Subject: Tipping cylinder for our small trailers

We build small tipper trailers and light truck bodies. We need a telescopic hydraulic cylinder that stands under the bed and tips it to the rear or to either side. We expect to take 1,500 a year. Price matters as it does in the middle of the market: no frills, but no early repairs.

It hangs in our existing cradle, which swings both ways, so the cylinder is only pushed along its length. The cradle has two plain bushes for 45 mm journals. They are 40 mm wide, 132 mm apart between inner faces and open at the outer ends. With the bed down there is 170 mm from the journal axis up to the bed and 400 mm below the axis; we pack any spare height. The bed has four M12 bolts on a 75 mm square. The mount must follow the bed to 30 degrees from square in every direction, and hold a 3 kN upward tug on rough roads.

We need 750 mm of stroke. The push must be 70 kN at the start, 45 kN from 250 mm and 25 kN from 500 mm. Our power pack gives 180 bar and 10 l/min, with 3 litres of usable ISO VG 46 oil. Its valve holds the load, and the bed's weight brings the cylinder down. There is one hose, with a G1/2 male end and a bonded washer. It must not be dragged about as the cylinder swings on its journals.

Each cylinder is proof tested at 270 bar and must show no lasting deformation. Expect ten tips a working day for ten years, outdoors in mud and salt, from -30 to +80 °C. Dry mass must stay under 30 kg. A country workshop must be able to change the seals without cutting anything.

The maker is a general engineering firm with machining, grinding, welding, cutting, pressing and painting. Castings, forgings, mouldings, heat treatment, plating and catalogue parts can all be bought in.

## Design

## Getting 750 mm out of a 570 mm space

The space is 170 + 400 = 570 mm. Some height gives no stroke: 40 for a base, about 126 of overlap between tubes at full reach, and 68 for a joint and plate above the tubes.

| Choice | Taken | Alternative | Why it loses |
|---|---|---|---|
| Moving stages | three of 275 mm, 509 closed | two of 375 | 375 + 126 + 40 + 68 = 609 mm |
| | | four of 188 | a 33 mm fourth ram gives 15 kN; a 93 mm one outside the others takes the oil to 3.1 l |
| Stage diameters | 78, 63, 48 | 75, 60, 45 | only 2 to 3% of force in hand |
| | | 83, 68, 53 | 3.1 l of oil |
| Hose entry | through one journal | port in the barrel wall | the hose swings with the barrel |
| Foot | screwed base | welded cap | must be cut open to change seals |
| Bed joint | ball | cross pin | turns about one axis only |

## Three rams on one oil supply

Each stage is a ram, so its thrust is pressure times the area of its outside diameter, and no piston seals are needed. At 18 MPa the areas of 4,778, 3,117 and 1,810 mm² give 86, 56 and 33 kN. The largest moves first. Oil needed is 275 × 9,705 mm² = 2.67 l.

A wall of 5.5 and an oil gap of 2 on each side make the 15 mm step between stages. Oil passes through cross holes near the feet and between split guides.

Spring-wire rings in the tube bores do two jobs. Near the mouths they stop the stages. At the feet they carry the next stage up. In the first stroke the smaller lifting ring carries 86 − 33 = 53 kN on a groove step 1.3 mm deep, about 265 MPa. The barrel's stop ring takes 86 kN if the cylinder reaches full stroke unloaded: 195 MPa on its groove.

Buckling doesn't govern. If all 941 mm from journal axis to ball were 48 mm bar, Euler's load would be about 600 kN against 33.

## Sealing a long, dirty stroke

Each mouth holds, from the oil outward, a stop ring, a U-ring seal, a bronze bush, a snap ring and a wiper. The bush is a closed ring with 0.05 mm to the rod, so the seal has no wide gap to creep into. Iron guides at the foot take the other end of any side load. At full stroke the guided length, measured over the lower guide and the bush, is at least 86 mm.

The thinnest wall with pressure on the inside only is 3.5 mm, at the seal grooves of both open stages. Even as a long tube, the larger one would see 288 MPa at 270 bar, against a yield of 650. The barrel reaches 193 MPa at its seal groove, against 355.

## Hanging 86 kN from two journals

Each journal carries 43 kN at its bush's middle, 23 mm out from the journal's root: 43,000 × 23 / 8,900 mm³ = 111 MPa. Each trunnion stands in a shallow seat in the barrel and is welded round. The oil can prise only on the 32 mm spigot, with 14.5 kN. That the welds stand ten years of journal load isn't shown; their stress and fatigue life must be worked out before release.

The axis lies 85 mm below the mouth. The weld reaches about 35 above the axis, and the finished band round the mouth, with its ramp, needs 47.

The oil inlet is 22 mm, because guides 14.9 mm wide must pass it without shutting it. Its edge is the hardest-worked place in the barrel: 138 MPa of hoop stress at 270 bar times about 2.5 is 345 MPa. That counts neither the seat, which thins the wall there, nor the trunnion, which stiffens it.

## Following the bed both ways

The ball is turned on the plunger. At 47 mm it passes through the 48 mm seal, so the plunger can enter from below. Its 26 mm neck carries 86,000 / 531 = 162 MPa. Two retainer halves close 0.96 mm under the ball. A deeper lip would meet the neck sooner; this one gives 38 degrees.

The cup can't grow beyond 68 mm. Its weld reaches a radius of 40, and washers 24 mm across on the M12 bolts reach in to 41. That leaves a ring 10.4 mm wide for the retainer screws, so they are M5.

## Making 1,500 a year

Drawn tube and bar suit this volume and need no dies.

| Piece | Material | Process | What it asks of the shape |
|---|---|---|---|
| Barrel | S355 | tube turned, milled, drilled; welded, honed, mouth finished, painted | stock at the mouth; a band clear of the welds |
| Trunnions | S355 | turned from bar; one drilled and tapped | spigot and weld bevel; thread far from the heat |
| Base plate | S355 | turned and threaded, channel milled | holes for a pin spanner |
| Two open stages | 42CrMo4 | tube turned, drilled, honed, ground, hard chromed | lead-ins; holes clear of the seals |
| Plunger with ball | 42CrMo4 | turned from bar, drilled, ball induction hardened, ground, chromed | a ball smaller than the rod |
| Cup | S355 | turned, groove milled; welded, then drilled and tapped | threads cut after welding |
| Top plate | S355 | laser cut | 13 mm holes in 12 mm plate |
| Retainer halves | S355 | ring turned, drilled, sawn in two | room for the saw |
| Guide halves | ductile iron | ring turned, milled in two | plain section |
| Bearing rings | phosphor bronze | turned from tube | closed ring |
| Stop and lifting rings | spring steel | coiled flat wire | a gap for springing in |

The barrel is honed after welding, and its mouth is then finished true to that bore, because the trunnion welds pull it out of shape.

Seals, wipers, snap rings, O-ring, M5 screws, grease nipple and cap are bought to catalogue sizes.

## Closing it up from below

1. Weld and finish the barrel. Fit the mouth parts in the barrel and both open stages.
2. Put the guides on the plunger, push it up into the second stage and spring in the lifting ring.
3. Do the same with the second stage in the first, fit the first stage's guides, then push the nest into the barrel.
4. Screw in the base at 400 Nm with thread lock, holding the barrel by its trunnions. Proof test.
5. Weld the cup to the top plate, then drill and tap it. Set it on the ball, close the retainer halves and screw them up. Two screws go in on the high side; half a turn of the mount brings round the other two.

## Verdicts

| Target | Verdict |
|---|---|
| 170 above the axis, 400 below | met: 154 and 355 |
| Cradle bushes | sizes met: 45 mm journals, 126 over their inner shoulders; drawn without a tolerance, which must be set to suit the bushes; not machined after welding, so fit and alignment to be tested |
| Bed bolts | met: 13 mm holes on a 75 square |
| 30° of tilt | met: 38° |
| 3 kN tug | to be tested at full tilt; with the mount square, 3 × 2.7 / 4 = 2 kN a screw, 2.7 being the lip's leverage |
| 750 mm stroke | met: 825 |
| 70, 45, 25 kN | met: 77, 50 and 29 with a tenth lost to friction |
| 3 l of oil | met: 2.67 a stroke; the first filling takes about 0.45 more, so the tank is topped up once |
| G1/2, hose not dragged | met: port on the swing axis |
| 270 bar proof | plain walls met; inlet edge (345 of 355 MPa; first to be worked out with the seat and trunnion), the barrel's stop-ring groove (293 of 355) and guides on the stop ring (about 390 of 420) to be tested |
| Under 30 kg | met: 25 to 27 |
| Seals changed without cutting | met: the mount and the base unscrew and the rings spring out; the workshop needs a pin spanner and a fitting sleeve for the lifting rings |
| Ten years' tipping in mud and salt; lowering by weight; -30 to +80 °C | to be tested, once the trunnion welds' stress and fatigue life are worked out |
| Mid-market price | not costed |

Weak spots; the first stays open, the others I accept:
- The inlet edge may see about 340 MPa in service, with pressure and journal load together. The sums for proof and service must first take in the seat and the trunnion; if they come out too high, the barrel needs a thicker wall there. Its fatigue life must be shown by cycling.
- Total radial play at the mouths is 0.10 mm, since the barrel goes slightly oval under load.
- The retainer screws stand only 1.03 diameters from the ball seat. The cup's thin rim should give first, at roughly 12 kN of pull.
- Guide halves lie loose in their grooves until the bore shuts them in.
- There is no bleed screw; air leaves over the first strokes.
- The cup has no liner and depends on its grease.

design.py (build123d, millimetres) builds the pieces and their assembly, and ends with product, the parts list, where each made piece names the folder of its shop programs. Its other words: bodies: what moves as one, the first standing still; joins: how the copies of a body hold; joints: a tree, each at 0 in the pose drawn; after: joints that move first; holds_by: the pair that keeps a setting, or hand, or load; stops: copies that meet at the end of a range; order: each copy with the way it comes from, and how far; show: about six seconds of the product at work; stands: false if it is held, hung or bolted down; mounted: what a wall, door or bench holds; bends: pressed aside as the other moves; part_of: the larger machine; in_place: wound, tied or threaded where it sits; carries: the load of its use; yearly: how many are made in a year; spec: the ratings, loads, sizes and flows of such a product; turn: leaves its place by turning; tolerances: datums, sizes and fits that matter, by piece.

FILE: design.py
"""Three-stage single-acting tipper cylinder: 180 bar, 825 mm of stroke, 86 / 56 / 33 kN."""
from math import pi, radians, sqrt, tan

from build123d import *

EDGE = 0.5  # broken edges
FIT = 0.1  # play of a running or slip fit, across the diameter or the width

# Barrel and stages
BARREL_D, BARREL_L = 100, 440
BAND_D, BAND_L, BAND_RAMP = 99, 44, 3  # band under the mouth; it and the mouth are finished after welding, true to the honed bore
RIM_W, RIM_H = 1.5, 3.5  # chamfer round the mouth
RODS = (78, 63, 48)  # first stage, second stage, plunger; over the chrome
PLATING = 0.03  # hard chrome, a side
GROUND = [rod - 2 * PLATING for rod in RODS]
TOP_Z = 441  # the three end level
LEAD_W, LEAD_H = 1, 2.5  # lead-in for the seals (ISO 5597), its edges polished round
STROKE = 275  # of each stage
GAP = 2  # oil gap between a stage and the bore round it
BORE_D = RODS[0] + 2 * GAP

# Mouth of a tube. A groove is (height over the rod, depth under the rim, width).
THROAT, THROAT_EDGE, THROAT_L = 2.5, 1, 16.5
WIPER = (4, 6, 4)  # its lip stays 1.5 under the lead-in of the closed stage
SNAP = (3.25, 12, 1.6)  # for the snap ring over the bearing ring
SEAL = (4, 26, 8.3)  # 0.3 longer than the seal
SNAP_W, SNAP_T, SNAP_ARC = 2.3, 1.5, 345
BEARING_L = SEAL[1] - SNAP[1] - SNAP_T  # it ends flush with the seal's groove
COLLAR, COLLAR_Z = THROAT - FIT, SEAL[1] - THROAT_L + FIT  # the bearing ring hangs in the throat by it

# Stop rings and lifting rings, of flat spring wire
WIRE_T = dict(zip(RODS, (3.5, 3, 3)))
WIRE_W, WIRE_ARC, RING_CLEAR = 6, 335, 0.3  # width, arc, room to the rod
WIRE_BEVEL = 2.5  # on the backs of both ends: a blade gets under it
RING_D = {rod: rod + 2 * (RING_CLEAR + WIRE_T[rod]) for rod in RODS}

# Base, screwed into the barrel
BASE_T, FLANGE_D, FLANGE_T, FLANGE_PLAY = 40, 92, 4, 0.4
BASE_D, BASE_PITCH, BASE_THREAD = 88, 2, 22  # M88 x 2, and where it ends
BASE_ROOT, BASE_RELIEF = 85, 4
SEAT_D, SEAT_Z, SEAT_LEAD = 84, 30, 3  # bore that the O-ring seals in, with its lead-in
ORING_ID, ORING_CORD = 79, 3
ORING_Z, ORING_W, ORING_ROOT = 34, 4, 79.2  # static groove, 20% squeeze
HOLLOW_D, HOLLOW_L = 50, 22
SPANNER_D, SPANNER_L, SPANNER_PCD = 10, 10, 70  # holes for a pin spanner
CHANNEL_W, CHANNEL_H = 12, 2  # leads the oil under the closed stages

# Foot of a stage. Closed, all three stand on the base.
LENGTH = TOP_Z - BASE_T
TAIL_W, TAIL_H = 1.5, 4  # taper that leads the lifting ring on
GUIDE_LOW, GUIDE_HIGH = (25, 18, 11), 59  # two grooves; the lower stays clear of the lifting ring's groove in the same wall
GUIDE_W, GUIDE_SINK, GUIDE_GAP = 15, 2, 6  # the gap between two halves passes the oil
GUIDE_EDGE, GUIDE_LEAD = 0.15, 1  # lead-in at both edges
CROSS_D, CROSS_Z = 8, (48, 81)  # oil holes
FEED_D, FEED_L = 16, 82  # oil way in the plunger's foot; it ends within the upper cross hole
LIFT_PLAY = 0.5  # between lifting ring and guide, when closed
LIFT_Z = [z - LIFT_PLAY - WIRE_W for z in GUIDE_LOW[1:]]  # undersides of the lifting rings
STOP_Z = GUIDE_HIGH + GUIDE_W - FIT + STROKE  # undersides of the stop rings, over the base

# Trunnions, measured from the barrel's axis
PIN_Z, PIN_D, PIN_END, PIN_EDGE = 355, 45, 109, 1.5
ROOT_D, ROOT_END, ROOT_R = 50, 63, 1.5
SPIGOT_D, SPIGOT_END = 32, 47  # it stands in a seat in the barrel
BEVEL_START, BEVEL_END = 50.5, 58  # the weld fills this bevel down to the spigot
BEAD = ((58.5, 26, 25.5), (55, 31.5, 27), (49, 36, 28.5), (39, 38, 29.5))  # the weld's outside: place, half height, half width
PORT_D, PORT_PITCH, PORT_L = 20.955, 1.814, 21  # ISO 228 G1/2; 15 of full thread, for ISO 1179-1
SPOT_D, SPOT_L, PORT_MOUTH = 30, 0.5, 22  # bare flat for a bonded washer, and the thread's countersink
PORT_CORE, PORT_CORE_L, OIL_D = 19.1, 26, 12  # the standard's core is 18.63 to 19.17
INLET_D = 22  # through the barrel's wall; wider than the guides that pass it

# Ball, turned on the plunger; it is small enough to pass through the seal
BALL_D, BALL_Z, NECK_D, NECK_R, FLARE_D = 47, 471, 26, 2, 44
FLARE_Z = TOP_Z - BALL_Z

# Top mount, about the ball's centre
TILT, SWING = 38, -10
CUP_D, CUP_Z, CUP_TOP = 68, 4.5, 26
REGISTER_D, REGISTER_Z, SEAM = 65, 6.5, 0.2  # the cup's rim closes round the retainer halves, so that they can't spread
SOCKET_R, POCKET_D = BALL_D / 2 + FIT, 16  # seat and grease pocket
GREASE_W, GREASE_H = 4, 1.5  # groove in the seat, from the nipple to the pocket
FILLET_W, FILLET_H = 6, 7  # weld round the cup
RETAINER_Z, SLIT, RETAINER_PCD = -7.5, 2, 57.5  # the screws stand midway between the ball's seat and the outside
LIP_Z = RETAINER_Z + EDGE  # the lip reaches as far under the ball as the tilt allows
PLATE_W, PLATE_T, PLATE_R, BOLT_PITCH, BOLT_D = 100, 12, 12, 75, 13
NIPPLE_Z, NIPPLE_THREAD, M6, M6_DRILL = 12, 7.5, 6, 5
M5, M5_DRILL, M5_CLEAR, M5_THREAD, M5_HOLE = 5, 4.2, 5.5, 10, 13  # for the retainer screws

LOW = (Align.CENTER, Align.CENTER, Align.MIN)
HIGH = (Align.CENTER, Align.CENTER, Align.MAX)


# Features that several pieces share


def groove(d1, d2, z, width):
    """In a half section: clears between two diameters, from z upward."""
    with Locations((d1 / 2, z)):
        Rectangle((d2 - d1) / 2, width, align=Align.MIN, mode=Mode.SUBTRACT)


def mouth(rod, top):
    """In a half section: the throat, and the grooves for wiper, snap ring and seal."""
    throat = rod / 2 + THROAT
    Polygon((rod / 2, top - THROAT_L - THROAT), (throat, top - THROAT_L), (throat, top - THROAT_EDGE), (throat + THROAT_EDGE, top), (rod / 2, top),
            align=None, mode=Mode.SUBTRACT)
    for height, depth, width in (WIPER, SNAP, SEAL):
        groove(0, rod + 2 * height, top - depth - width, width)


def ring_groove(rod, z):
    """In a half section: for a stop ring or a lifting ring."""
    groove(0, RING_D[rod], z, WIRE_W + FIT)


def ram_wall(i, bore):
    """In a half section: a stage's wall, with tapered tail, lead-in and guide grooves."""
    rod, r, b = RODS[i], GROUND[i] / 2, bore / 2
    Polygon((b, 0), (r - TAIL_W, 0), (r, TAIL_H), (r, LENGTH - LEAD_H), (r - LEAD_W, LENGTH), (b, LENGTH), align=None)
    for z in (GUIDE_LOW[i], GUIDE_HIGH):
        groove(rod - 2 * GUIDE_SINK, rod, z, GUIDE_W)


def cross_holes():
    with Locations(*[(0, 0, z) for z in CROSS_Z]):
        Cylinder(CROSS_D / 2, BARREL_D, rotation=(90, 0, 0), mode=Mode.SUBTRACT)


def drilled(d, depth, point=118):
    """A blind hole down from the present locations, with the drill's point."""
    Cylinder(d / 2, depth, align=HIGH, mode=Mode.SUBTRACT)
    with Locations((0, 0, -depth)):
        Cone(0, d / 2, d / 2 / tan(radians(point / 2)), align=HIGH, mode=Mode.SUBTRACT)


def tapped(d, length, drill, depth, point=118):
    Cylinder(d / 2, length, align=HIGH, mode=Mode.SUBTRACT)
    drilled(drill, depth, point)


# Made pieces


def make_barrel():
    r, b, seat, flange = BARREL_D / 2, BORE_D / 2, SEAT_D / 2, FLANGE_D / 2
    major, minor, run_out = BASE_D / 2, (BASE_D - BASE_PITCH) / 2, BASE_THREAD + BASE_PITCH
    with BuildPart() as barrel:
        with BuildSketch(Plane.XZ):
            Polygon((flange + EDGE, 0), (r - EDGE, 0), (r, EDGE), (r, BARREL_L - BAND_L - BAND_RAMP), (BAND_D / 2, BARREL_L - BAND_L),
                    (BAND_D / 2, BARREL_L - RIM_H), (BAND_D / 2 - RIM_W, BARREL_L), (b, BARREL_L),
                    (b, BASE_T + SEAT_LEAD), (seat, BASE_T), (seat, SEAT_Z), (minor, SEAT_Z - SEAT_LEAD),
                    (minor, run_out), (major, run_out), (major, FLANGE_T), (flange, FLANGE_T), (flange, EDGE), align=None)
            mouth(RODS[0], BARREL_L)
            ring_groove(RODS[0], BASE_T + STOP_Z - FIT)
        revolve(axis=Axis.Z)
        with Locations((0, 0, PIN_Z)):
            Cylinder(INLET_D / 2, r, rotation=(0, 90, 0), align=LOW, mode=Mode.SUBTRACT)
            with PolarLocations(SPIGOT_END, 2):
                Cylinder(SPIGOT_D / 2, r, rotation=(0, 90, 0), align=LOW, mode=Mode.SUBTRACT)
    return barrel.part


def make_plain_trunnion():
    pin, root, spigot = PIN_D / 2, ROOT_D / 2, (SPIGOT_D - FIT) / 2
    with BuildPart() as trunnion:
        with BuildSketch(Plane.XZ) as section:
            Polygon((0, SPIGOT_END), (spigot, SPIGOT_END), (spigot, BEVEL_START), (root, BEVEL_END), (root, ROOT_END - EDGE), (root - EDGE, ROOT_END),
                    (pin, ROOT_END), (pin, PIN_END - PIN_EDGE), (pin - PIN_EDGE, PIN_END), (0, PIN_END), align=None)
            fillet(section.vertices().sort_by_distance((pin, ROOT_END))[0], ROOT_R)
        revolve(axis=Axis.Z)
    return trunnion.part


def make_port_trunnion():
    with BuildPart() as trunnion:
        add(make_plain_trunnion())
        with Locations((0, 0, PIN_END)):
            CounterBoreHole(OIL_D / 2, SPOT_D / 2, SPOT_L)
            tapped(PORT_D, PORT_L, PORT_CORE, PORT_CORE_L, 140)
        with Locations((0, 0, PIN_END - SPOT_L)):
            CounterSinkHole(OIL_D / 2, PORT_MOUTH / 2, counter_sink_angle=90)
    return trunnion.part


def make_stage(i):
    inner = RODS[i + 1]
    with BuildPart() as stage:
        with BuildSketch(Plane.XZ) as section:
            ram_wall(i, inner + 2 * GAP)
            chamfer(section.vertices().sort_by_distance((0, 0))[0], EDGE)
            mouth(inner, LENGTH)
            ring_groove(inner, STOP_Z - FIT)
            ring_groove(inner, LIFT_Z[i])
        revolve(axis=Axis.Z)
        cross_holes()
    return stage.part


def make_first_stage():
    return make_stage(0)


def make_second_stage():
    return make_stage(1)


def ball_curve():
    """Ball, neck and flare, as radius and height about the ball's centre."""
    ball, neck, flare = BALL_D / 2, NECK_D / 2, FLARE_D / 2
    blend = Vector(neck + NECK_R, -sqrt((ball + NECK_R) ** 2 - (neck + NECK_R) ** 2))
    with BuildLine() as curve:
        sphere = ThreePointArc((0, ball), (ball, 0), blend.normalized() * ball)
        throat = RadiusArc(sphere @ 1, (neck, blend.Y), -NECK_R)
        shank = Line(throat @ 1, (neck, FLARE_Z + flare - neck))
        RadiusArc(shank @ 1, (flare, FLARE_Z), neck - flare)
    return Wire(curve.edges())


def make_plunger():
    """Solid above its oil holes, so that it holds no air, and in one piece with its ball."""
    head = Pos(0, LENGTH - FLARE_Z) * ball_curve()
    with BuildPart() as plunger:
        with BuildSketch(Plane.XZ):
            with BuildLine():
                add(head)
                Polyline(head @ 1, (0, LENGTH), head @ 0)
            make_face()
            ram_wall(2, 0)
        revolve(axis=Axis.Z)
        with Locations(Plane.XY.reverse()):
            drilled(FEED_D, FEED_L, 140)
        chamfer(plunger.edges().group_by(Axis.Z)[0].sort_by(SortBy.RADIUS)[0], EDGE)
        cross_holes()
    return plunger.part


def grease_path():
    """Middle of the grease groove's round section, as radius and height."""
    r = SOCKET_R + GREASE_H - GREASE_W / 2
    start = Vector(sqrt(SOCKET_R**2 - NIPPLE_Z**2), NIPPLE_Z).normalized() * r
    return RadiusArc(start, ((POCKET_D - GREASE_W) / 2, sqrt(r**2 - (POCKET_D - GREASE_W) ** 2 / 4)), -r)


def make_cup():
    r, register, path = CUP_D / 2, REGISTER_D / 2, Plane.XZ * grease_path()
    with BuildPart() as cup:
        with BuildSketch(Plane.XZ):
            Polygon((POCKET_D / 2, REGISTER_Z), (register, REGISTER_Z), (register, CUP_Z), (r - EDGE, CUP_Z), (r, CUP_Z + EDGE),
                    (r, CUP_TOP), (POCKET_D / 2, CUP_TOP), align=None)
            Circle(SOCKET_R, mode=Mode.SUBTRACT)
        revolve(axis=Axis.Z)
        with Locations(Plane.XY.offset(REGISTER_Z).reverse()), PolarLocations(RETAINER_PCD / 2, 4, 45):
            tapped(M5, M5_THREAD, M5_DRILL, M5_HOLE)
        with Locations(Plane.YZ.offset(r)), Locations((0, NIPPLE_Z)):
            tapped(M6, NIPPLE_THREAD, M6_DRILL, r)  # grease way into the seat
        with BuildSketch(Plane(path @ 0, z_dir=path % 0)):
            Circle(GREASE_W / 2)
        sweep(path=path, mode=Mode.SUBTRACT)
    return cup.part


def make_top_plate():
    with BuildPart() as plate:
        with BuildSketch():
            RectangleRounded(PLATE_W, PLATE_W, PLATE_R)
            with GridLocations(BOLT_PITCH, BOLT_PITCH, 2, 2):
                Circle(BOLT_D / 2, mode=Mode.SUBTRACT)  # M12 bolts into the bed
        extrude(amount=PLATE_T)
    return plate.part


def make_retainer_half():
    r, spigot, shoulder = CUP_D / 2, (REGISTER_D - FIT) / 2, CUP_Z - SEAM
    lip = sqrt(SOCKET_R**2 - LIP_Z**2)
    with BuildPart() as half:
        with BuildSketch(Plane.XZ):
            with BuildLine():
                seat = RadiusArc((SOCKET_R, 0), (lip, LIP_Z), SOCKET_R)
                Polyline(seat @ 1, (lip + EDGE, RETAINER_Z), (r - 2 * EDGE, RETAINER_Z), (r, RETAINER_Z + 2 * EDGE), (r, shoulder - EDGE),
                         (r - EDGE, shoulder), (spigot, shoulder), (spigot, REGISTER_Z), (SOCKET_R, REGISTER_Z), seat @ 0)
            make_face()
        revolve(axis=Axis.Z)
        with PolarLocations(RETAINER_PCD / 2, 4, 45):
            Hole(M5_CLEAR / 2)
        split(bisect_by=Plane.YZ.offset(SLIT / 2))
    return half.part


def make_stop_ring(rod):
    """The same ring serves as the lifting ring. It is sprung in through a fitting sleeve."""
    with BuildPart() as ring:
        with BuildSketch(Plane.XZ), Locations((rod / 2 + RING_CLEAR, 0)):
            Rectangle(WIRE_T[rod], WIRE_W, align=Align.MIN)
        revolve(axis=Axis.Z, revolution_arc=WIRE_ARC)
        chamfer(ring.edges().filter_by(Axis.Z).sort_by_distance((0, 0, 0))[-2:], WIRE_BEVEL)
    return ring.part


def make_guide_half(rod):
    r, b, width = rod / 2 + GAP - FIT / 2, rod / 2 - GUIDE_SINK, GUIDE_W - FIT
    with BuildPart() as half:
        with BuildSketch(Plane.XZ):
            Polygon((b, 0), (r - GUIDE_EDGE, 0), (r, GUIDE_LEAD), (r, width - GUIDE_LEAD), (r - GUIDE_EDGE, width), (b, width), align=None)
        revolve(axis=Axis.Z)
        split(bisect_by=Plane.YZ.offset(GUIDE_GAP / 2))
    return half.part


def make_bearing_ring(rod):
    """A closed bronze bush, centred by the honed bore. It guides the rod, and backs the seal's heel to 0.05 from it."""
    b, r, collar = (rod + FIT) / 2, rod / 2 + GAP - FIT / 2, rod / 2 + COLLAR
    with BuildPart() as ring:
        with BuildSketch(Plane.XZ):
            Polygon((b, 0), (r, 0), (r, COLLAR_Z - collar + r), (collar, COLLAR_Z), (collar, BEARING_L), (b, BEARING_L), align=None)
        revolve(axis=Axis.Z)
    return ring.part


def make_base_plate():
    flange, major, spigot = (FLANGE_D - FLANGE_PLAY) / 2, BASE_D / 2, (SEAT_D - FIT / 2) / 2
    with BuildPart() as plate:
        with BuildSketch(Plane.XZ):
            Polygon((0, 0), (flange - EDGE, 0), (flange, EDGE), (flange, FLANGE_T), (major, FLANGE_T), (major, BASE_THREAD - major + spigot),
                    (spigot, BASE_THREAD), (spigot, BASE_T - EDGE), (spigot - EDGE, BASE_T), (0, BASE_T), align=None)
            groove(BASE_ROOT, FLANGE_D, FLANGE_T, BASE_RELIEF)
            groove(ORING_ROOT, SEAT_D, ORING_Z - ORING_W / 2, ORING_W)
            groove(0, HOLLOW_D, 0, HOLLOW_L)
        revolve(axis=Axis.Z)
        with Locations(Plane.XY.reverse()), PolarLocations(SPANNER_PCD / 2, 2):
            drilled(SPANNER_D, SPANNER_L)
        with Locations((0, 0, BASE_T)):
            Box(SEAT_D, CHANNEL_W, CHANNEL_H, align=HIGH, mode=Mode.SUBTRACT)
    return plate.part


# Weld metal. The welder lays it in place from filler wire; each seam is drawn as a body of its own


def make_trunnion_weld():
    """Three MAG runs fill the bevel and cap it with a fillet; oil-tight."""
    with BuildPart() as weld:
        for z, height, width in BEAD:
            with BuildSketch(Plane.XY.offset(z)):
                Ellipse(height, width)
        loft()
        Cylinder(BARREL_D / 2, BARREL_D, rotation=(0, 90, 0), mode=Mode.SUBTRACT)
        add(make_plain_trunnion(), mode=Mode.SUBTRACT)
    return weld.part


def make_cup_weld():
    """One MAG fillet, throat 4.5."""
    with BuildPart() as weld:
        with BuildSketch(Plane.XZ), Locations((CUP_D / 2, CUP_TOP)):
            Polygon((0, 0), (0, -FILLET_H), (FILLET_W, 0), align=None)
        revolve(axis=Axis.Z)
    return weld.part




def seal_ring(rod, section):
    """A ring from its section, given as height over the rod and z."""
    with BuildPart() as ring:
        with BuildSketch(Plane.XZ), Locations((rod / 2, 0)):
            Polygon(*section, align=None)
        revolve(axis=Axis.Z)
    return ring.part


def make_wiper(rod):
    return seal_ring(rod, [(0.7, -4), (4, -4), (4, 0), (2.3, 0), (1.4, 2), (-0.3, 2), (0.7, -0.5)])


def make_rod_seal(rod):
    """The lips point down to the oil, and are drawn with their preload; the back-up ring is drawn as part of the heel"""
    return seal_ring(rod, [(0.1, 0), (0.1, -4.2), (-0.4, -7), (0.2, -8), (1.2, -8), (1.7, -4.7),
                           (2.3, -4.7), (2.8, -8), (3.8, -8), (4.4, -7), (4, -4.2), (4, 0)])


def make_snap_ring(rod):
    with BuildPart() as ring:
        with BuildSketch(Plane.XZ), Locations((rod / 2 + SNAP[0], 0)):
            Rectangle(SNAP_W, SNAP_T, align=Align.MAX)
        revolve(axis=Axis.Z, revolution_arc=SNAP_ARC)
    return ring.part


def make_o_ring():
    return Torus((ORING_ID + ORING_CORD) / 2, ORING_CORD / 2)


def make_retainer_screw():
    """ISO 7380 M5 x 20, class 10.9."""
    with BuildPart() as screw:
        with BuildSketch(Plane.XZ):
            with BuildLine():
                Polyline((1.9, 2.75), (0, 2.75), (0, -20), (M5 / 2, -20), (M5 / 2, 0), (4.75, 0), (4.75, 0.4))
                RadiusArc((4.75, 0.4), (1.9, 2.75), -5.5)
            make_face()
        revolve(axis=Axis.Z)
        with BuildSketch(Plane.XY.offset(2.75)):
            RegularPolygon(1.5, 6, major_radius=False)
        extrude(amount=-1.6, mode=Mode.SUBTRACT)
    return screw.part


def make_grease_nipple():
    """DIN 71412 A, M6 x 1."""
    with BuildPart() as nipple:
        with BuildSketch(Plane.XZ):
            Polygon((0, -5.5), (M6 / 2, -5.5), (M6 / 2, 3), (2.4, 4), (2.4, 6), (3.25, 7.5), (3.25, 8.2), (2, 10), (0, 10), align=None)
        revolve(axis=Axis.Z)
        with BuildSketch():
            RegularPolygon(3.5, 6, major_radius=False)
        extrude(amount=3)
        Hole(1)
    return nipple.part


def make_nipple_cap():
    """Eye, tether and cap with its tab, as they sit on the nipple."""
    with BuildPart() as cap:
        with BuildSketch(Plane.XZ):
            with Locations((7, 7.5)):
                SlotOverall(28, 9)
                SlotOverall(25.6, 6.6, mode=Mode.SUBTRACT)
            split(bisect_by=Plane.YZ)
        extrude(amount=2.25, both=True)
        with BuildSketch(Plane.XY.offset(3), Plane.XY.offset(10.8)):
            Circle(6)
            SlotOverall(16, 4)
        extrude(amount=1.2)
        with Locations((0, 0, 4)):
            Cylinder(4.75, 8, align=LOW)
        add(make_grease_nipple(), mode=Mode.SUBTRACT)
        Cylinder(2, 10, align=LOW, mode=Mode.SUBTRACT)
    return cap.part


MOUNT = Pos(0, 0, BALL_Z) * Rot(Z=SWING) * Rot(Y=-TILT)

if __name__ == "__main__":
    rims = (BARREL_L, TOP_Z, TOP_Z)
    wipers = [Pos(0, 0, z - WIPER[1]) * make_wiper(rod) for rod, z in zip(RODS, rims)]
    snaps = [Pos(0, 0, z - SNAP[1]) * make_snap_ring(rod) for rod, z in zip(RODS, rims)]
    bearings = [Pos(0, 0, z - SEAL[1]) * make_bearing_ring(rod) for rod, z in zip(RODS, rims)]
    seals = [Pos(0, 0, z - SEAL[1]) * make_rod_seal(rod) for rod, z in zip(RODS, rims)]
    stops = [Pos(0, 0, BASE_T + STOP_Z) * make_stop_ring(rod) for rod in RODS]
    guides = [[Pos(0, 0, BASE_T + z) * Rot(Z=a) * half for z in (low, GUIDE_HIGH) for a in (90, 270)]
              for half, low in zip(map(make_guide_half, RODS), GUIDE_LOW)]
    weld, retainer, retainer_screw = make_trunnion_weld(), make_retainer_half(), make_retainer_screw()
    greaser = MOUNT * Pos(CUP_D / 2, 0, NIPPLE_Z) * Rot(Y=90)
    assembly = Compound(children=[
        Location() * make_barrel(),  # Barrel-1
        Pos(0, 0, PIN_Z) * Rot(Y=90) * make_port_trunnion(),  # Port trunnion-1
        Pos(0, 0, PIN_Z) * Rot(Y=-90) * make_plain_trunnion(),  # Plain trunnion-1
        *[Pos(0, 0, PIN_Z) * Rot(Y=a) * weld for a in (90, -90)],  # Trunnion weld
        Location() * make_base_plate(),  # Base plate-1
        Pos(0, 0, ORING_Z) * make_o_ring(),  # Base O-ring-1
        Pos(0, 0, BASE_T) * make_first_stage(),  # First stage-1
        Pos(0, 0, BASE_T) * make_second_stage(),  # Second stage-1
        Pos(0, 0, BASE_T) * make_plunger(),  # Plunger-1
        wipers[0],  # Wiper 78-1
        wipers[1],  # Wiper 63-1
        wipers[2],  # Wiper 48-1
        snaps[0],  # Snap ring 78-1
        snaps[1],  # Snap ring 63-1
        snaps[2],  # Snap ring 48-1
        bearings[0],  # Bearing ring 78-1
        bearings[1],  # Bearing ring 63-1
        bearings[2],  # Bearing ring 48-1
        seals[0],  # Rod seal 78-1
        seals[1],  # Rod seal 63-1
        seals[2],  # Rod seal 48-1
        stops[0],  # Stop ring 78-1
        stops[1],  # Stop ring 63-1
        stops[2],  # Stop ring 48-1
        *guides[0],  # Guide half 78
        *guides[1],  # Guide half 63
        *guides[2],  # Guide half 48
        Pos(0, 0, BASE_T + LIFT_Z[0]) * make_stop_ring(RODS[1]),  # Lifting ring 63-1
        Pos(0, 0, BASE_T + LIFT_Z[1]) * make_stop_ring(RODS[2]),  # Lifting ring 48-1
        MOUNT * make_cup(),  # Cup-1
        MOUNT * Pos(0, 0, CUP_TOP) * make_top_plate(),  # Top plate-1
        MOUNT * make_cup_weld(),  # Cup weld-1
        *[MOUNT * Rot(Z=a) * retainer for a in (0, 180)],  # Retainer half
        *[MOUNT * Pos(0, 0, RETAINER_Z) * place * Rot(X=180) * retainer_screw for place in PolarLocations(RETAINER_PCD / 2, 4, 45)],  # Retainer screw, thread lock
        greaser * make_grease_nipple(),  # Grease nipple-1
        greaser * make_nipple_cap(),  # Nipple cap-1
    ])

S355, SPRING = "structural steel S355", "spring steel"
PAINT = "gloss black paint"  # outside only: bores, seats, threads and what the oil wets stay bare
ALLOY = "alloy steel 42CrMo4"
IRON, BRONZE = "ductile iron", "phosphor bronze"  # the iron is grade EN-GJS-700-2
FILLER = {"bought": "MAG filler wire ISO 14341-A G3Si1", "material": "steel", "finish": PAINT}
RETAINER_SCREW = "Retainer screw, thread lock"
TUBES = ("Barrel-1", "First stage-1", "Second stage-1", "Plunger-1")
WELDS = [("Port trunnion-1", "Barrel-1", "Trunnion weld-1"), ("Plain trunnion-1", "Barrel-1", "Trunnion weld-2"), ("Cup-1", "Top plate-1", "Cup weld-1")]
UP, DOWN, CUP_X, CUP_AXIS = [0, 0, 1], [0, 0, -1], Plane(MOUNT).x_dir, Plane(MOUNT).z_dir
SQUARE = {"ball.lean": -TILT, "ball.tilt": -5}  # the top plate level
BAR = 180  # working pressure
THRUST = [round(BAR / 10 * pi * rod**2 / 4, -2) for rod in RODS]


def made(name, material, finish, **more):
    return {name: {"folder": name.lower().replace(" ", "_"), "material": material, "finish": finish, **more}}


def copies(name, count):
    return [f"{name}-{n + 1}" for n in range(count)]


def thread(male, d, pitch, start, end):
    return [{"male": male, "d": d, "pitch": pitch, "from": [0, 0, start], "to": [0, 0, end]}]


def packing(rod):
    return [f"{name} {rod}-1" for name in ("Stop ring", "Rod seal", "Bearing ring", "Snap ring", "Wiper")]


def fit_packing(rod):
    return [{"put": [name], "from": UP, "travel": 70} for name in packing(rod)]


def fit_guides(rod):
    return [{"put": [name], "from": [0, (-1) ** n, 0], "travel": 50} for n, name in enumerate(copies(f"Guide half {rod}", 4))]


def fit_lifting_ring(rod, nest):
    """The inner stages are pushed up, so that the ring can be sprung in under them."""
    return {"put": [f"Lifting ring {rod}-1"], "from": DOWN, "travel": 25, "aside": {name: [0, 0, 30] for name in nest}}


PLUNGER = ["Plunger-1", *copies("Guide half 48", 4)]
SECOND = ["Second stage-1", *copies("Guide half 63", 4), *packing(48), "Lifting ring 48-1"]
FIRST = ["First stage-1", *copies("Guide half 78", 4), *packing(63), "Lifting ring 63-1"]

pieces = {
    **made("Barrel", S355, PAINT, threads=thread(False, BASE_D, BASE_PITCH, FLANGE_T, BASE_THREAD + BASE_PITCH)),
    **made("Port trunnion", S355, PAINT, inside="steel", threads=thread(False, PORT_D, PORT_PITCH, PIN_END, PIN_END - PORT_L)),
    **made("Plain trunnion", S355, PAINT),
    **made("Base plate", S355, PAINT, threads=thread(True, BASE_D, BASE_PITCH, FLANGE_T + BASE_RELIEF, BASE_THREAD)),
    # Rim and throat, all that shows of a closed stage, are painted; the running face is masked, and is bright hard chrome
    **made("First stage", ALLOY, PAINT),
    **made("Second stage", ALLOY, PAINT),
    **made("Plunger", ALLOY, "chrome"),
    **made("Cup", S355, PAINT),
    **made("Top plate", S355, PAINT),
    **made("Retainer half", S355, PAINT),
    "Trunnion weld": FILLER,
    "Cup weld": FILLER,
    "Base O-ring": {"bought": f"ORING {ORING_ID}x{ORING_CORD}, 90 Shore A", "material": "rubber NBR"},
    RETAINER_SCREW: {"bought": "ISO7380 M5x20", "finish": PAINT},
    "Grease nipple": {"bought": "grease nipple DIN 71412 A M6x1", "material": "steel", "finish": "zinc steel", "threads": thread(True, M6, 1, 0, -5.5)},
    "Nipple cap": {"bought": "grease nipple cap with tether", "material": "LDPE", "finish": "#f5301e plastic", "flexible": True},
}
for rod in RODS:
    pieces |= {
        **made(f"Stop ring {rod}", SPRING, "blackened steel"),
        **made(f"Guide half {rod}", IRON, "cast iron"),
        **made(f"Bearing ring {rod}", BRONZE, "bronze"),
        f"Wiper {rod}": {"bought": f"polyurethane rod wiper {rod}x{rod + 8}x4/6", "material": "TPU", "finish": "black rubber"},
        f"Rod seal {rod}": {"bought": f"polyurethane U-ring rod seal with back-up ring {rod}x{rod + 8}x8, 400 bar", "material": "TPU", "finish": "blue rubber"},
        f"Snap ring {rod}": {"bought": f"flat wire snap ring for bores SB {rod + 5}, with pointed ends", "material": SPRING, "finish": "zinc steel"}}
for rod in RODS[1:]:
    pieces[f"Lifting ring {rod}"] = pieces[f"Stop ring {rod}"]


def size(r, z, band, **more):
    return {"at": [r, 0, z], "size": band, **more}


def bore_sizes(rod, top):
    """The honed bore, and the grooves of seal and wiper, which run true to it."""
    return [size(rod / 2 + GAP, top / 2, "H8", ra=0.4),
            *[size(rod / 2 + height, top - depth - width / 2, "H9", position=0.1, ra=1.6) for height, depth, width in (SEAL, WIPER)]]


def ram_sizes(i):
    return [size(GROUND[i] / 2, LENGTH / 2, "h7", ra=0.2), {"at": [GROUND[i] / 2 - 1.5 * LEAD_W, 0, LENGTH], "place": 0.2},
            *[size(RODS[i] / 2 - GUIDE_SINK, z + GUIDE_W / 2, "h7") for z in (GUIDE_LOW[i], GUIDE_HIGH)]]


# The faces that guide, seal and locate
close = {
    "Barrel": [*bore_sizes(RODS[0], BARREL_L), size(SEAT_D / 2, ORING_Z, "H8", ra=1.6)],
    "Base plate": [size((SEAT_D - FIT / 2) / 2, SEAT_Z, "h7"), size(ORING_ROOT / 2, ORING_Z, "h9", ra=1.6)],
    "First stage": ram_sizes(0) + bore_sizes(RODS[1], LENGTH),
    "Second stage": ram_sizes(1) + bore_sizes(RODS[2], LENGTH),
    "Plunger": ram_sizes(2),
    "Cup": [size(REGISTER_D / 2, (CUP_Z + REGISTER_Z) / 2, "H9")],
    "Retainer half": [size((REGISTER_D - FIT) / 2, (CUP_Z + REGISTER_Z) / 2, "h9")]}
for rod in RODS:
    close[f"Guide half {rod}"] = [size(rod / 2 + GAP - FIT / 2, GUIDE_W / 2, "h7"), size(rod / 2 - GUIDE_SINK, GUIDE_W / 2, "H7")]
    close[f"Bearing ring {rod}"] = [size(rod / 2 + GAP - FIT / 2, COLLAR_Z / 2, "h7"), size((rod + FIT) / 2, COLLAR_Z / 2, "H7", ra=0.8)]
tolerances = {name: {"features": features} for name, features in close.items()}
for name, rod in zip(("Barrel", "First stage", "Second stage"), RODS):
    tolerances[name]["datums"] = [[rod / 2 + GAP, 0, LENGTH / 2]]  # the honed bore

product = {
    "name": "Telescopic hydraulic tipper cylinder",
    "yearly": 1500,
    "pieces": pieces,
    "bodies": {
        "barrel": ["Barrel-1"], "first": FIRST, "second": SECOND, "plunger": PLUNGER,
        "mount": ["Cup-1", "Top plate-1", "Cup weld-1", *copies("Retainer half", 2), *copies(RETAINER_SCREW, 4), "Grease nipple-1", "Nipple cap-1"]},
    "joins": [
        *[[*pair, "weld"] for a, b, bead in WELDS for pair in ((a, b), (bead, a), (bead, b))],
        *[[f"{ring} {rod}-1", tube, "snap"] for rod, tube in zip(RODS, TUBES) for ring in ("Stop ring", "Snap ring")],
        ["Lifting ring 63-1", "First stage-1", "snap"], ["Lifting ring 48-1", "Second stage-1", "snap"],
        ["Nipple cap-1", "Grease nipple-1", "snap"]],
    "joints": [
        # The whole cylinder also swings on its trunnions in the trailer's cradle, which is no piece of it
        # Each stage is also free to turn in its tube
        *[{"name": f"stage {n + 1}", "type": "slide", "on": outer, "moves": inner, "at": [0, 0, BARREL_L], "axis": UP, "range": [0, STROKE], "holds_by": "load"}
          for n, (outer, inner) in enumerate([("barrel", "first"), ("first", "second"), ("second", "plunger")])],
        # The mount tilts 38 degrees every way from square, and spins. The ranges are counted from where it lies.
        {"name": "ball", "type": "ball", "on": "plunger", "moves": "mount", "at": [0, 0, BALL_Z], "axis": CUP_AXIS,
         "range": {"lean": [-75, 0], "tilt": [-42, 33], "turn": [-180, 180]}, "after": SQUARE, "holds_by": "load"}],
    "bends": [["Nipple cap-1", "Second stage-1"]],
    "stops": [
        *[{"joint": f"stage {n + 1}", "at": STROKE, "between": [f"Guide half {rod}-3", f"Stop ring {rod}-1"]} for n, rod in enumerate(RODS)],
        *[{"joint": f"stage {n}", "at": 0, "between": [TUBES[n], "Base plate-1"]} for n in (1, 2, 3)],
        {"joint": "ball.lean", "at": 0, "between": ["Retainer half-2", "Plunger-1"]}],
    "order": [
        {"put": ["Barrel-1"]},
        {"put": ["Port trunnion-1"], "from": [1, 0, 0], "travel": 30},
        {"put": ["Plain trunnion-1"], "from": [-1, 0, 0], "travel": 30},
        {"put": copies("Trunnion weld", 2), "in_place": "poured"},
        *fit_packing(78),
        {"group": "plunger", "steps": [{"put": ["Plunger-1"]}, *fit_guides(48)]},
        {"group": "second stage", "steps": [
            {"put": ["Second stage-1"]}, *fit_packing(48), {"put": ["@plunger"], "from": DOWN, "travel": 470},
            fit_lifting_ring(48, PLUNGER), *fit_guides(63)]},
        {"group": "first stage", "steps": [
            {"put": ["First stage-1"]}, *fit_packing(63), {"put": ["@second stage"], "from": DOWN, "travel": 470},
            fit_lifting_ring(63, SECOND + PLUNGER), *fit_guides(78)]},
        {"put": ["@first stage"], "from": DOWN, "travel": 510},
        {"group": "base", "steps": [{"put": ["Base plate-1"]}, {"put": ["Base O-ring-1"], "from": UP, "travel": 15}]},
        {"put": ["@base"], "from": DOWN, "travel": 50},  # 400 Nm and thread lock, with the barrel held by its trunnions
        {"group": "socket", "steps": [
            {"put": ["Top plate-1"]}, {"put": ["Cup-1"], "from": -CUP_AXIS, "travel": 20}, {"put": ["Cup weld-1"], "in_place": "poured"}]},
        {"put": ["@socket"], "from": CUP_AXIS, "travel": 30},
        {"put": ["Retainer half-2"], "turn": {"at": [0, 0, BALL_Z], "axis": CUP_AXIS, "angle": 180}, "path": [-3 * CUP_AXIS, 40 * CUP_X]},
        {"put": ["Retainer half-1"], "path": [-3 * CUP_AXIS, 40 * CUP_X]},
        {"put": copies(RETAINER_SCREW, 4), "from": -CUP_AXIS, "travel": 21},  # two go in on the high side, then the mount is spun half a turn for the other two
        {"put": ["Grease nipple-1"], "from": CUP_X, "travel": 20},
        {"put": ["Nipple cap-1"], "from": CUP_X, "travel": 20}],
    "show": [
        {"move": SQUARE, "seconds": 0.5},
        {"move": {"stage 1": STROKE, "ball.lean": -50}, "seconds": 1.4},
        {"move": {"stage 2": STROKE, "ball.lean": -61}, "seconds": 0.9},
        {"move": {"stage 3": STROKE, "ball.lean": -72}, "seconds": 0.6},
        {"move": {"stage 3": 0, "ball.lean": -61}, "seconds": 0.6},
        {"move": {"stage 2": 0, "ball.lean": -50}, "seconds": 0.8},
        {"move": {"stage 1": 0, "ball.lean": -TILT}, "seconds": 1.1},
        {"move": {"ball.tilt": 0, "ball.lean": 0}, "seconds": 0.5}],
    "tolerances": tolerances,
    "stands": False, "mounted": ["Port trunnion-1", "Plain trunnion-1"], "part_of": "tipper trailer",  # the top plate is bolted to the bed too, and moves with it
    "carries": [{"on": ["Plunger-1"], "newtons": THRUST[0]}],  # it comes through top plate and cup
    "spec": {
        "grams": 25000, "use": "vehicle, outdoor", "celsius": [-30, 80],
        "mates": [["Port trunnion-1", "G1/2"], ["Top plate-1", f"holes {BOLT_PITCH}"]],
        # A tenth of each stage's thrust is allowed for friction.
        "work": [{"drive": f"stage {n + 1}", "by": "fluid", "out": f"stage {n + 1}", "travel": STROKE, "newtons": 0.9 * force, "rated": force} for n, force in enumerate(THRUST)],
        "loads": [{"in": tube, "bar": BAR} for tube in TUBES[:3]],
        "flows": [{"of": "hydraulic oil", "bar": BAR, "in": [PIN_END - 5, 0, PIN_Z], "out": [0, 0, BASE_T - CHANNEL_H / 2]}]},
}
